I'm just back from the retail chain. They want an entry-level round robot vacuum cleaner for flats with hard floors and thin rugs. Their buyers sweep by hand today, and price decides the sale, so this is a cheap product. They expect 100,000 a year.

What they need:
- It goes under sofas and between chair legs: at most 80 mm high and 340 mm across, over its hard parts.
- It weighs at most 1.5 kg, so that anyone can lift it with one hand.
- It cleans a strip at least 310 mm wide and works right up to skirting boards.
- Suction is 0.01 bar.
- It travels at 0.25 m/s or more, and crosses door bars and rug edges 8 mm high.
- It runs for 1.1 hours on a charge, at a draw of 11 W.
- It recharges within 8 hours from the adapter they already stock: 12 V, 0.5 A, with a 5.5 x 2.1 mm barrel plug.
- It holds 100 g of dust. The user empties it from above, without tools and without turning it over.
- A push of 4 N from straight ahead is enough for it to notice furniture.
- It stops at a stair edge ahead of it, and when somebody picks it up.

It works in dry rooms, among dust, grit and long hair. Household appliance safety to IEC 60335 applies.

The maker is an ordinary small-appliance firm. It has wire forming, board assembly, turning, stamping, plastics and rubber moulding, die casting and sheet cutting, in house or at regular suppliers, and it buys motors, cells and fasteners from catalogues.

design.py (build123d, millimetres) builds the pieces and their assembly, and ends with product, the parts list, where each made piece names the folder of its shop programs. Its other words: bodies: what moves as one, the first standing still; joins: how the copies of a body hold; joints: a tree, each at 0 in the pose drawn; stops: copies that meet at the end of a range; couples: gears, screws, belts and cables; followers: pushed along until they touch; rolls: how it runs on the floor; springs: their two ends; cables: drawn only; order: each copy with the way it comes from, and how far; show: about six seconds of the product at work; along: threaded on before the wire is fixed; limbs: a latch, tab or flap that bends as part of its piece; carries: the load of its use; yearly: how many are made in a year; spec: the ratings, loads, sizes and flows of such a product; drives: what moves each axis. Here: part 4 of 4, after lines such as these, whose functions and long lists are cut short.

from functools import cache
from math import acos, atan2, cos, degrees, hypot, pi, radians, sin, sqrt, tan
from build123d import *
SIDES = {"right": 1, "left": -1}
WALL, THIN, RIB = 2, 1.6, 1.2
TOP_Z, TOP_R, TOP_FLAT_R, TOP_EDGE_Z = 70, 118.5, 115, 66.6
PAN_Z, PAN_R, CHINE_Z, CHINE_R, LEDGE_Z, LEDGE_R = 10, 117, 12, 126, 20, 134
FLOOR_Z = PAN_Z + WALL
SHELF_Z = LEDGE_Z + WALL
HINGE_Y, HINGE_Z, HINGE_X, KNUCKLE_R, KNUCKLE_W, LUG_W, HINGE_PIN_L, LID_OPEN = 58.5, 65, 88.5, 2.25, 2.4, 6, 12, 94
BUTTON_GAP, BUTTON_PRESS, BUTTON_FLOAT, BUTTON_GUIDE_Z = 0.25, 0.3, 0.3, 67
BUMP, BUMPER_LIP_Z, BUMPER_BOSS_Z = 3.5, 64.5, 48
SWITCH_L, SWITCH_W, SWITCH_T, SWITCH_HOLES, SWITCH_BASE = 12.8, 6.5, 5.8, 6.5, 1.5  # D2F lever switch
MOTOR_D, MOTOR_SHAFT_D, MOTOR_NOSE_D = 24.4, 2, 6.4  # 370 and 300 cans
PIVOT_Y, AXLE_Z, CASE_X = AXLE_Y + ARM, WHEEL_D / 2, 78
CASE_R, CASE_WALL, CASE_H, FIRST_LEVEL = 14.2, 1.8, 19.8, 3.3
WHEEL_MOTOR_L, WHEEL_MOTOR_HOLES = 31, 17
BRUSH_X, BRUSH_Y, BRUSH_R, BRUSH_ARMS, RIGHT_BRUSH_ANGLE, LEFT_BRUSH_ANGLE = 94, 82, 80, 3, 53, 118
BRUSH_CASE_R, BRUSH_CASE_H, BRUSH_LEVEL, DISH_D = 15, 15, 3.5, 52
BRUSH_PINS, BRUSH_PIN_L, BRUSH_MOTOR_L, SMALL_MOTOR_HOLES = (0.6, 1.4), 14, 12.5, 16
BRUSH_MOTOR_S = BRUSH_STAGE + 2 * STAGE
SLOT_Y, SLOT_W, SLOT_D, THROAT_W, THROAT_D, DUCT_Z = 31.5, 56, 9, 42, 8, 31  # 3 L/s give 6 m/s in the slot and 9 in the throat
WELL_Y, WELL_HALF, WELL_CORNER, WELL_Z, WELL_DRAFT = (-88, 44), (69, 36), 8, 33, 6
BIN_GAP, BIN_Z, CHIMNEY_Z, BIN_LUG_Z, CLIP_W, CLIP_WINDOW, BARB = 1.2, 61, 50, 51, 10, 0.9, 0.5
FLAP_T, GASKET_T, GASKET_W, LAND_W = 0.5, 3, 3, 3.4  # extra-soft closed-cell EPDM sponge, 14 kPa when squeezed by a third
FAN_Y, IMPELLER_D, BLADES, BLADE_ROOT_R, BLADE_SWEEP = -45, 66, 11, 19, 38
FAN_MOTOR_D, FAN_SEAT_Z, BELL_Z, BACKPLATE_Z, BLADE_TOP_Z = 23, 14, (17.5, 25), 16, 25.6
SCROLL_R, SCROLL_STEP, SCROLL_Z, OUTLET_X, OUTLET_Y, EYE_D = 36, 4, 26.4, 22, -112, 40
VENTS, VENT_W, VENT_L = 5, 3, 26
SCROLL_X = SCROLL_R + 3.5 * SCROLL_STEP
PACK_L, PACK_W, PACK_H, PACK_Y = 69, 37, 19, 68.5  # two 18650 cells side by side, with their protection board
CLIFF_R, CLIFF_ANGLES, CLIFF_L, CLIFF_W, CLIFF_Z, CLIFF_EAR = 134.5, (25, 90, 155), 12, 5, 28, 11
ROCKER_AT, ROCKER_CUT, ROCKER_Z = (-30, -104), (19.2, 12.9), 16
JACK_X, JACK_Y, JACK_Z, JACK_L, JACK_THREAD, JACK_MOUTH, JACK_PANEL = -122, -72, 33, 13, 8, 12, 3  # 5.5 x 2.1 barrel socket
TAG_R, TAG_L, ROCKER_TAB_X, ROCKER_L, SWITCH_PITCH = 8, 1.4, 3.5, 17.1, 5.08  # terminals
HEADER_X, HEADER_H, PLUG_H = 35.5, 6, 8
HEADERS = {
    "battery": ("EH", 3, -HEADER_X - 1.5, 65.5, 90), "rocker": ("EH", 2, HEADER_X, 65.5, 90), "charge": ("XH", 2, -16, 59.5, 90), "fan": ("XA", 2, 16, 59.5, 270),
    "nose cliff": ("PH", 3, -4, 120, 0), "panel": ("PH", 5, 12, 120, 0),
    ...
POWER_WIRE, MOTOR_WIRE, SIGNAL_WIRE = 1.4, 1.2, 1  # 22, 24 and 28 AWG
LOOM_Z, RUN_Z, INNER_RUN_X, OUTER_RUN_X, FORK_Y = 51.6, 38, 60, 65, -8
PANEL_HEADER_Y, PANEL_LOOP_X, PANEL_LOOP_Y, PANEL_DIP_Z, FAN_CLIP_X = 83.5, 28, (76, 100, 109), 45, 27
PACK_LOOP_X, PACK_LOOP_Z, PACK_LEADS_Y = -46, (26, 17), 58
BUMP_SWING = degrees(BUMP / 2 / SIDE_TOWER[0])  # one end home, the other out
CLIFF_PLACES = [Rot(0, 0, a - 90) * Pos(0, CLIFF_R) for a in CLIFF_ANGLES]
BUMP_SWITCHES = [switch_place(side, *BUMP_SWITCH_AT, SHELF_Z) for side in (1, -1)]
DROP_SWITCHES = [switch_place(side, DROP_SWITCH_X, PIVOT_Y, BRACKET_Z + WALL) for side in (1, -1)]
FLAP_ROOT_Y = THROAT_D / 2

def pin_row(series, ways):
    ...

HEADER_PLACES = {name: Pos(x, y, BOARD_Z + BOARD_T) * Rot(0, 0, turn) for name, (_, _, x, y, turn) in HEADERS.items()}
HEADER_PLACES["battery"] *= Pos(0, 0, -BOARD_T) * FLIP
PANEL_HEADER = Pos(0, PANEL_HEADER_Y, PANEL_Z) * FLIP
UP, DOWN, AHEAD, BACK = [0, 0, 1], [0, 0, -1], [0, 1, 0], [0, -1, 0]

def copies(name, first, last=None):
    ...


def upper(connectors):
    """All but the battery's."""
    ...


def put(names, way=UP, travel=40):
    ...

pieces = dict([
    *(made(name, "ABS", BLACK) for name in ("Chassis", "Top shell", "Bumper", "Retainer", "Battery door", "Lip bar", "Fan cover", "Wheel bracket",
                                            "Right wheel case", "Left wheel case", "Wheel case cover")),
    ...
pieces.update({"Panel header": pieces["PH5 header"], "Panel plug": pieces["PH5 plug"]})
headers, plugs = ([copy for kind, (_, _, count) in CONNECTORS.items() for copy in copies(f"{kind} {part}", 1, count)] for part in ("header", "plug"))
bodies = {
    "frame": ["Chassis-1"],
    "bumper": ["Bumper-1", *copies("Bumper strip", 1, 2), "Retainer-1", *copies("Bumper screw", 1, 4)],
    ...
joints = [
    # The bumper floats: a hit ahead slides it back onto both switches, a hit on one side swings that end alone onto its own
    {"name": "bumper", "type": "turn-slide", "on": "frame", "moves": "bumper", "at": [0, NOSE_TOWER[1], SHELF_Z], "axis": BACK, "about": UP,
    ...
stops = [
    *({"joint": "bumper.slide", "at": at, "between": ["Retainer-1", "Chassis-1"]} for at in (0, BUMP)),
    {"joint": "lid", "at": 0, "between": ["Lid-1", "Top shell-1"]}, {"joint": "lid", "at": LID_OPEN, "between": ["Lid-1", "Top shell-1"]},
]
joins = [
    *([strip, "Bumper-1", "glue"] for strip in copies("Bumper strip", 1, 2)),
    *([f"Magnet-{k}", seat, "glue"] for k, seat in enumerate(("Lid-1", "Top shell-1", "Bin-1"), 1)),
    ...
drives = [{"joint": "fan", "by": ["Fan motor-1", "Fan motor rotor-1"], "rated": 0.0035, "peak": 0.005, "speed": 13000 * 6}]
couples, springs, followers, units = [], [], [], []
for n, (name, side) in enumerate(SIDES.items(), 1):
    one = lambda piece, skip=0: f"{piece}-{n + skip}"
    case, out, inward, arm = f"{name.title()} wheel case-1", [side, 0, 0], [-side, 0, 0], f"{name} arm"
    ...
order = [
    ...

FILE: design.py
    # Motors, switches, sensors and socket come with their leads; the socket's contacts pass through panel and nut, and then click into their plug
    put("Rocker switch-1", DOWN), put("Charge socket-1", [-1, 0, 0]), put("Socket nut-1", [1, 0, 0], 15),
    put(copies("Cliff sensor", 1, 3)), put(copies("Sensor screw", 1, 3)),
    *(put([f"Lever switch-{k}", f"Switch lever-{k}"]) for k in (1, 2)),
    put("@fan"), put(copies("Small motor screw, nylon patch", 5, 6), DOWN), put("Fan cover-1"),
    put(copies("Fan cover screw", 1, 4)),
    put(["Duct gasket-1", "Fan gasket-1"]),
    *(put(f"@{name} brush drive") for name in SIDES), put(copies("Brush drive screw", 1, 6)),
    *(put(f"@{name} wheel unit", UP, 60) for name in SIDES), put(copies("Wheel bracket", 1, 2)), put(copies("Bracket screw", 1, 6)),

    put(copies("Wheel spring", 1, 2)), *(put([f"Lever switch-{k}", f"Switch lever-{k}"]) for k in (3, 4)),
    put("Retainer-1", DOWN), put(copies("Bumper spring", 1, 2)),
    # The panel lead is 200 long, so it is plugged in while the top shell stands on edge beside the chassis
    put("@main board"), put(copies("Main board screw", 1, 4)), put(upper(plugs), UP, 10),
    put("@top", UP, 60), put(copies("Shell screw", 1, 6), DOWN, 50), put("Well screw-1", UP, 50),
    put("@bin"), {**put("@lid"), "turn": {"at": [0, HINGE_Y, HINGE_Z], "axis": [-1, 0, 0], "angle": LID_OPEN - 4}},
    put("Hinge pin-1", [1, 0, 0], 60), put("Hinge pin-2", [-1, 0, 0], 60),
    put("@bumper", UP, 60), put(copies("Bumper screw", 1, 4), DOWN, 50),
    put("EH3 plug-1", DOWN), put("Battery-1", DOWN), put("@battery door", DOWN), put(copies("Door screw", 1, 2), DOWN),
    put(copies("Felt washer", 1, 2), DOWN), *(put(f"@{name} brush", DOWN) for name in SIDES), put(copies("Brush screw", 1, 2), DOWN),
]


# Wiring


def wire(corners, d, colour, end_body):
    """A wire from corner to corner, bent round each; its far end is on end_body."""
    points = [Vector(*corner) for corner in corners]
    ways = [(b - a).normalized() for a, b in zip(points, points[1:])]
    stations = [(points[0], ways[0])]
    for corner, before, after in zip(points[1:], ways, ways[1:]):
        tangent = max(3.1 * d * tan(radians(before.get_angle(after)) / 2), 1)
        stations += [(corner - before * tangent, before), (corner + after * tangent, after)]
    listed = lambda body, point, way: [body, [round(v, 3) for v in point], [round(v, 4) for v in way]]
    through = [listed("frame", *station) for station in stations] + [listed(end_body, points[-1], ways[-1])]
    return {"d": d, "finish": f"{colour} plastic", "through": through}


def harness(header, d, colours, way, tails, end_body="frame"):
    """Wires from a plug, side by side along a way, then each along its own tail to a terminal."""
    series, ways, x, y, _ = HEADERS[header]
    pins = [(HEADER_PLACES[header] * Pos(*at, PLUG_H - 1)).position for at in pin_row(series, ways)]
    goal = [sum(tail[0][k] for tail in tails) / ways for k in (0, 1)]
    plan = [Vector(*point[:2]) for point in ((x, y), *way, goal)]
    lefts = []
    for a, b in zip(plan, plan[1:]):
        lefts.append(Vector(a.Y - b.Y, b.X - a.X).normalized() if (b - a).length > 0.01 else lefts[-1])
    mitres = [(a + b) / (1 + a.dot(b)) if a.dot(b) > -0.9 else a for a, b in zip(lefts, lefts[1:])]
    cores = sorted(zip(pins, colours), key=lambda core: core[0].dot(lefts[0]))
    tails = sorted(tails, key=lambda tail: Vector(*tail[0]).dot(mitres[-1] if way else lefts[0]))
    beside = lambda k: [Vector(*point) + mitre * (k - (ways - 1) / 2) * (d + 0.1) for point, mitre in zip(way, mitres)]
    rise = lambda k: way[0][2] if way else tails[k][0][2]
    return [wire([pin, (pin.X, pin.Y, rise(k)), *beside(k), *tails[k]], d, colour, end_body) for k, (pin, colour) in enumerate(cores)]


def onto(terminal, from_z):
    """The tail of a wire that comes straight down, or up, to its terminal."""
    x, y, z = terminal
    return [(x, y, from_z), (x, y, z)]


def beside_well(side, x, header):
    """The way back from a header, over the wheel motor and down through a fork."""
    near_x, header_y = side * (x - 7), HEADERS[header][3]
    return [(near_x, header_y, LOOM_Z), (near_x, PIVOT_Y - MOTOR_D / 2, LOOM_Z), (side * x, FORK_Y + 10, RUN_Z), (side * x, FORK_Y - 12, RUN_Z)]


def switch_tails(place, from_z, stagger=(0, 0)):
    """To the common and the normally open terminal."""
    return [onto((Pos(0, 0, 0.25) * place * Pos(x, -SWITCH_BASE - 2.5 + shift)).position, from_z) for x, shift in zip((-SWITCH_PITCH, 0), stagger)]


def panel_loop():
    """The slack of the panel lead, laid once round the button board."""
    (rear, middle, front), x = PANEL_LOOP_Y, PANEL_LOOP_X
    high = [(HEADERS["panel"][2], front), (x, front), (x, rear), (-x, rear), (-x, middle)]
    return [*((*at, LOOM_Z) for at in high), (-x / 2, middle, LOOM_Z), (0, middle, PANEL_DIP_Z), (0, middle - 9, PANEL_DIP_Z)]


def pack_lead(along, colour):
    """A wire of the pack, whose loop lets the pack hang outside the bay while it is unplugged."""
    x, y, z = (HEADER_PLACES["battery"] * Pos(along, 0, PLUG_H - 1)).position
    (high, low), lead_y = PACK_LOOP_Z, PACK_LEADS_Y + along
    return wire([(x, y, z), (x, y, high), (PACK_LOOP_X, lead_y, high), (PACK_LOOP_X, lead_y, low), (-PACK_L / 2, lead_y, low)], POWER_WIRE, colour, "frame")


POWER, SENSOR = ("red", "black"), ("red", "black", "yellow")
pair = lambda d: (-(d + 0.1) / 2, (d + 0.1) / 2)
floor_run_z, fan_lead_z = FLOOR_Z + MOTOR_WIRE / 2 + 0.1, FAN_SEAT_Z + MOTOR_WIRE / 2 + 0.1
cables = [
    *(pack_lead(along, colour) for (along, _), colour in zip(pin_row("EH", 3), (*POWER, "brown"))),
    *harness("rocker", POWER_WIRE, ("red", "red"), [*beside_well(1, OUTER_RUN_X, "rocker"), (WELL_HALF[0] + 11, WELL_Y[0] + 8, RUN_Z),
                                                    (OUTER_RUN_X, ROCKER_AT[1], RUN_Z), (-10, ROCKER_AT[1], RUN_Z)],
             [onto((ROCKER_AT[0] + way * ROCKER_TAB_X, ROCKER_AT[1] + way * 0.9, ROCKER_Z + ROCKER_L), RUN_Z) for way in (1, -1)]),
    *harness("charge", MOTOR_WIRE, POWER, [*beside_well(-1, INNER_RUN_X, "charge"), (-CASE_X, JACK_Y, JACK_Z)],
             [[(JACK_X + JACK_L + 8, JACK_Y + y, JACK_Z), (JACK_X + JACK_L, JACK_Y + y, JACK_Z)] for y in (-2, 2)]),
    *harness("fan", MOTOR_WIRE, POWER, [*beside_well(1, INNER_RUN_X, "fan"), (OUTER_RUN_X, FAN_Y, floor_run_z), (FAN_CLIP_X - 5, FAN_Y, floor_run_z)],
             [[(x, FAN_Y + y, fan_lead_z) for x in (FAN_MOTOR_D / 2 + 4, FAN_MOTOR_D / 2 - 0.5)] for y in pair(MOTOR_WIRE)]),
    *harness("nose cliff", SIGNAL_WIRE, SENSOR, [], [onto((HEADERS["nose cliff"][2] + x, CLIFF_R - 2, CLIFF_Z + RIB), LOOM_Z) for x, _ in pin_row("PH", 3)]),
    *harness("panel", SIGNAL_WIRE, (*POWER, "white", "blue", "green"), panel_loop(),
             [onto((PANEL_HEADER * Pos(*at, PLUG_H - 1)).position, PANEL_DIP_Z) for at in pin_row("PH", 5)]),
]
for n, (name, side) in enumerate(SIDES.items()):
    tag_x, wheel_y, drop_y, cliff_y, bump_y = side * (CASE_X - WHEEL_MOTOR_L - TAG_L / 2), *(HEADERS[f"{name} {job}"][3] for job in ("wheel", "drop", "cliff", "bump"))
    way = lambda *points: [(side * x, y, z) for x, y, z in points]
    front_tag, rear_tag = (onto((tag_x, PIVOT_Y + end * TAG_R, AXLE_Z + 0.25), LOOM_Z) for end in (1, -1))
    tag_z = SHELF_Z + BRUSH_CASE_H + CASE_WALL + BRUSH_MOTOR_L + TAG_L
    near_tag, far_tag = (onto((side * (BRUSH_X - BRUSH_MOTOR_S + end * TAG_R), BRUSH_Y, tag_z), tag_z + 4.3) for end in (-1, 1))
    cables += [
        *harness(f"{name} wheel", MOTOR_WIRE, ("brown" if side > 0 else "orange", "black"), [],
                 [[(tag_x - 2 * side, wheel_y - 1, LOOM_Z), *front_tag],
                  [(tag_x + 2 * side, wheel_y + 1, LOOM_Z), (tag_x + 2 * side, PIVOT_Y + 2, LOOM_Z), *rear_tag]], f"{name} arm"),
        *harness(f"{name} brush", MOTOR_WIRE, ("blue", "black" if side > 0 else "green"), [], [near_tag, [(near_tag[0][0], BRUSH_Y + 3, tag_z + 4.3), *far_tag]]),
        *harness(f"{name} drop", SIGNAL_WIRE, ("white", "black"), way((66, drop_y, LOOM_Z), (CASE_X, 80, 50.5), (CASE_X, 50, 50.5), (CASE_X, 40, 54), (CASE_X, 31, 54)),
                 switch_tails(DROP_SWITCHES[n], 54, (0.55, -0.55))),
        *harness(f"{name} cliff", SIGNAL_WIRE, SENSOR, way((44, cliff_y, LOOM_Z), (52, 100.5, LOOM_Z), (62, 100.5, LOOM_Z), (80, 98, 44)),
                 [onto((CLIFF_PLACES[2 * n] * Pos(0, y, CLIFF_Z + RIB)).position, RUN_Z) for y in (-2, 0, 2)]),
        *harness(f"{name} bump", SIGNAL_WIRE, ("grey", "black"), way((44, bump_y, LOOM_Z), (50, 104.4, LOOM_Z), (78, 104.4, 50), (112, 66, 48), (125, 42, 44), (126, 26, RUN_Z)),
                 switch_tails(BUMP_SWITCHES[n], RUN_Z)),
    ]

product = {
    "name": "Round robot vacuum cleaner",
    "yearly": 100000,
    "pieces": pieces, "bodies": bodies, "joins": joins, "joints": joints, "stops": stops, "couples": couples, "drives": drives, "springs": springs,
    "followers": followers,
    "limbs": [{"name": "flap", "of": "Inlet flap-1", "box": [[-THROAT_W, -THROAT_D, -1], [THROAT_W, FLAP_ROOT_Y, 2]],
               "at": [0, SLOT_Y + FLAP_ROOT_Y, CHIMNEY_Z + FLAP_T], "axis": [-1, 0, 0], "range": [0, 45]}],
    "rolls": {"along": AHEAD, "wheels": [["right wheel", "Tyre-1"], ["left wheel", "Tyre-2"], ["roller", "Caster roller-1"]]},
    "carries": [{"on": ["Bin-1"], "newtons": 1}],  # a full load of dust
    "order": order,
    # Rails:
    #   12 V 0.5 A from the charge socket ("charge" lead) through the 1 A fuse F4 to the charger U4, which gives the pack 8.4 V at 0.4 A and reads its thermistor.
    #     U1 senses the socket's voltage by R36 and R37, and keeps all drives off while the robot is plugged in.
    #   7.4 V from the pack ("battery" lead), 1.5 A running and 2.8 A at most, through the 3 A fuse, the rocker ("rocker" lead) and Q1. Asleep it draws 0.1 mA.
    #   3.3 V 60 mA from U2, for the controller U1, the sensors and the lamps.
    # Loads and inputs:
    #   wheel motors, 0.2 A on a hard floor, limited to 0.8 A: the two bridges of U3, by the "wheel" leads; shorting a bridge brakes its wheel.
    #     U1 reads both currents, backs off a wheel that stays at the limit for a second, and then stops with an alarm.
    #   fan, 0.8 A: Q3 and D4, by the "fan" lead; its own driver limits the start.
    #   brush motors, 0.15 A each: Q4, Q5, D5 and D6, by the "brush" leads; U1 reads both currents and cuts off one that jams, and F2 and F3 cover a short.
    #   cliff sensors: analogue inputs of U1, by the "cliff" leads. Q7 pulses their emitters, so U1 takes off the daylight; a loose plug reads as a cliff.
    #   bump and drop switches: inputs of U1, by their leads. A drop switch counts after a second, so a threshold doesn't stop the robot.
    #   buttons and lamps: U1, by the "panel" lead. The bin's magnet is sensed by U5 on the board. The rocker cuts all drives.
    "cables": cables,
    "show": [
        {"move": {"right button": BUTTON_PRESS}, "seconds": 0.3}, {"move": {"right button": 0}, "seconds": 0.2},
        {"move": {"roll": 400, "right brush": 1440, "left brush": 1440, "fan": 7200, "flap": 40}, "seconds": 2.5, "steady": True},
        {"move": {"bumper.slide": BUMP / 2, "bumper.turn": -BUMP_SWING}, "seconds": 0.2}, {"move": {"bumper.slide": BUMP, "bumper.turn": 0}, "seconds": 0.2},
        {"move": {"bumper.slide": 0, "roll": 250, "caster": 180, "right brush": 2160, "left brush": 2160, "fan": 10800}, "seconds": 1.2},
        {"move": {"left button": BUTTON_PRESS}, "seconds": 0.2}, {"move": {"left button": 0, "flap": 0}, "seconds": 0.2},
        {"move": {"lid": LID_OPEN}, "seconds": 0.8}, {"move": {"bin": 45}, "seconds": 1},
    ],
    "spec": {"size": [None, None, TOP_Z], "grams": 1300, "volts": 7.4, "watts": 11, "run_hours": 1.1,
             "flows": [{"of": "air", "bar": 0.01, "in": [0, SLOT_Y, PAN_Z + 2],
                        "out": [(OUTLET_X + SCROLL_X) / 2, OUTLET_Y + VENT_L / 2, FLOOR_Z + 2], "open": {"flap": 45}, "bore": 5}]},
}
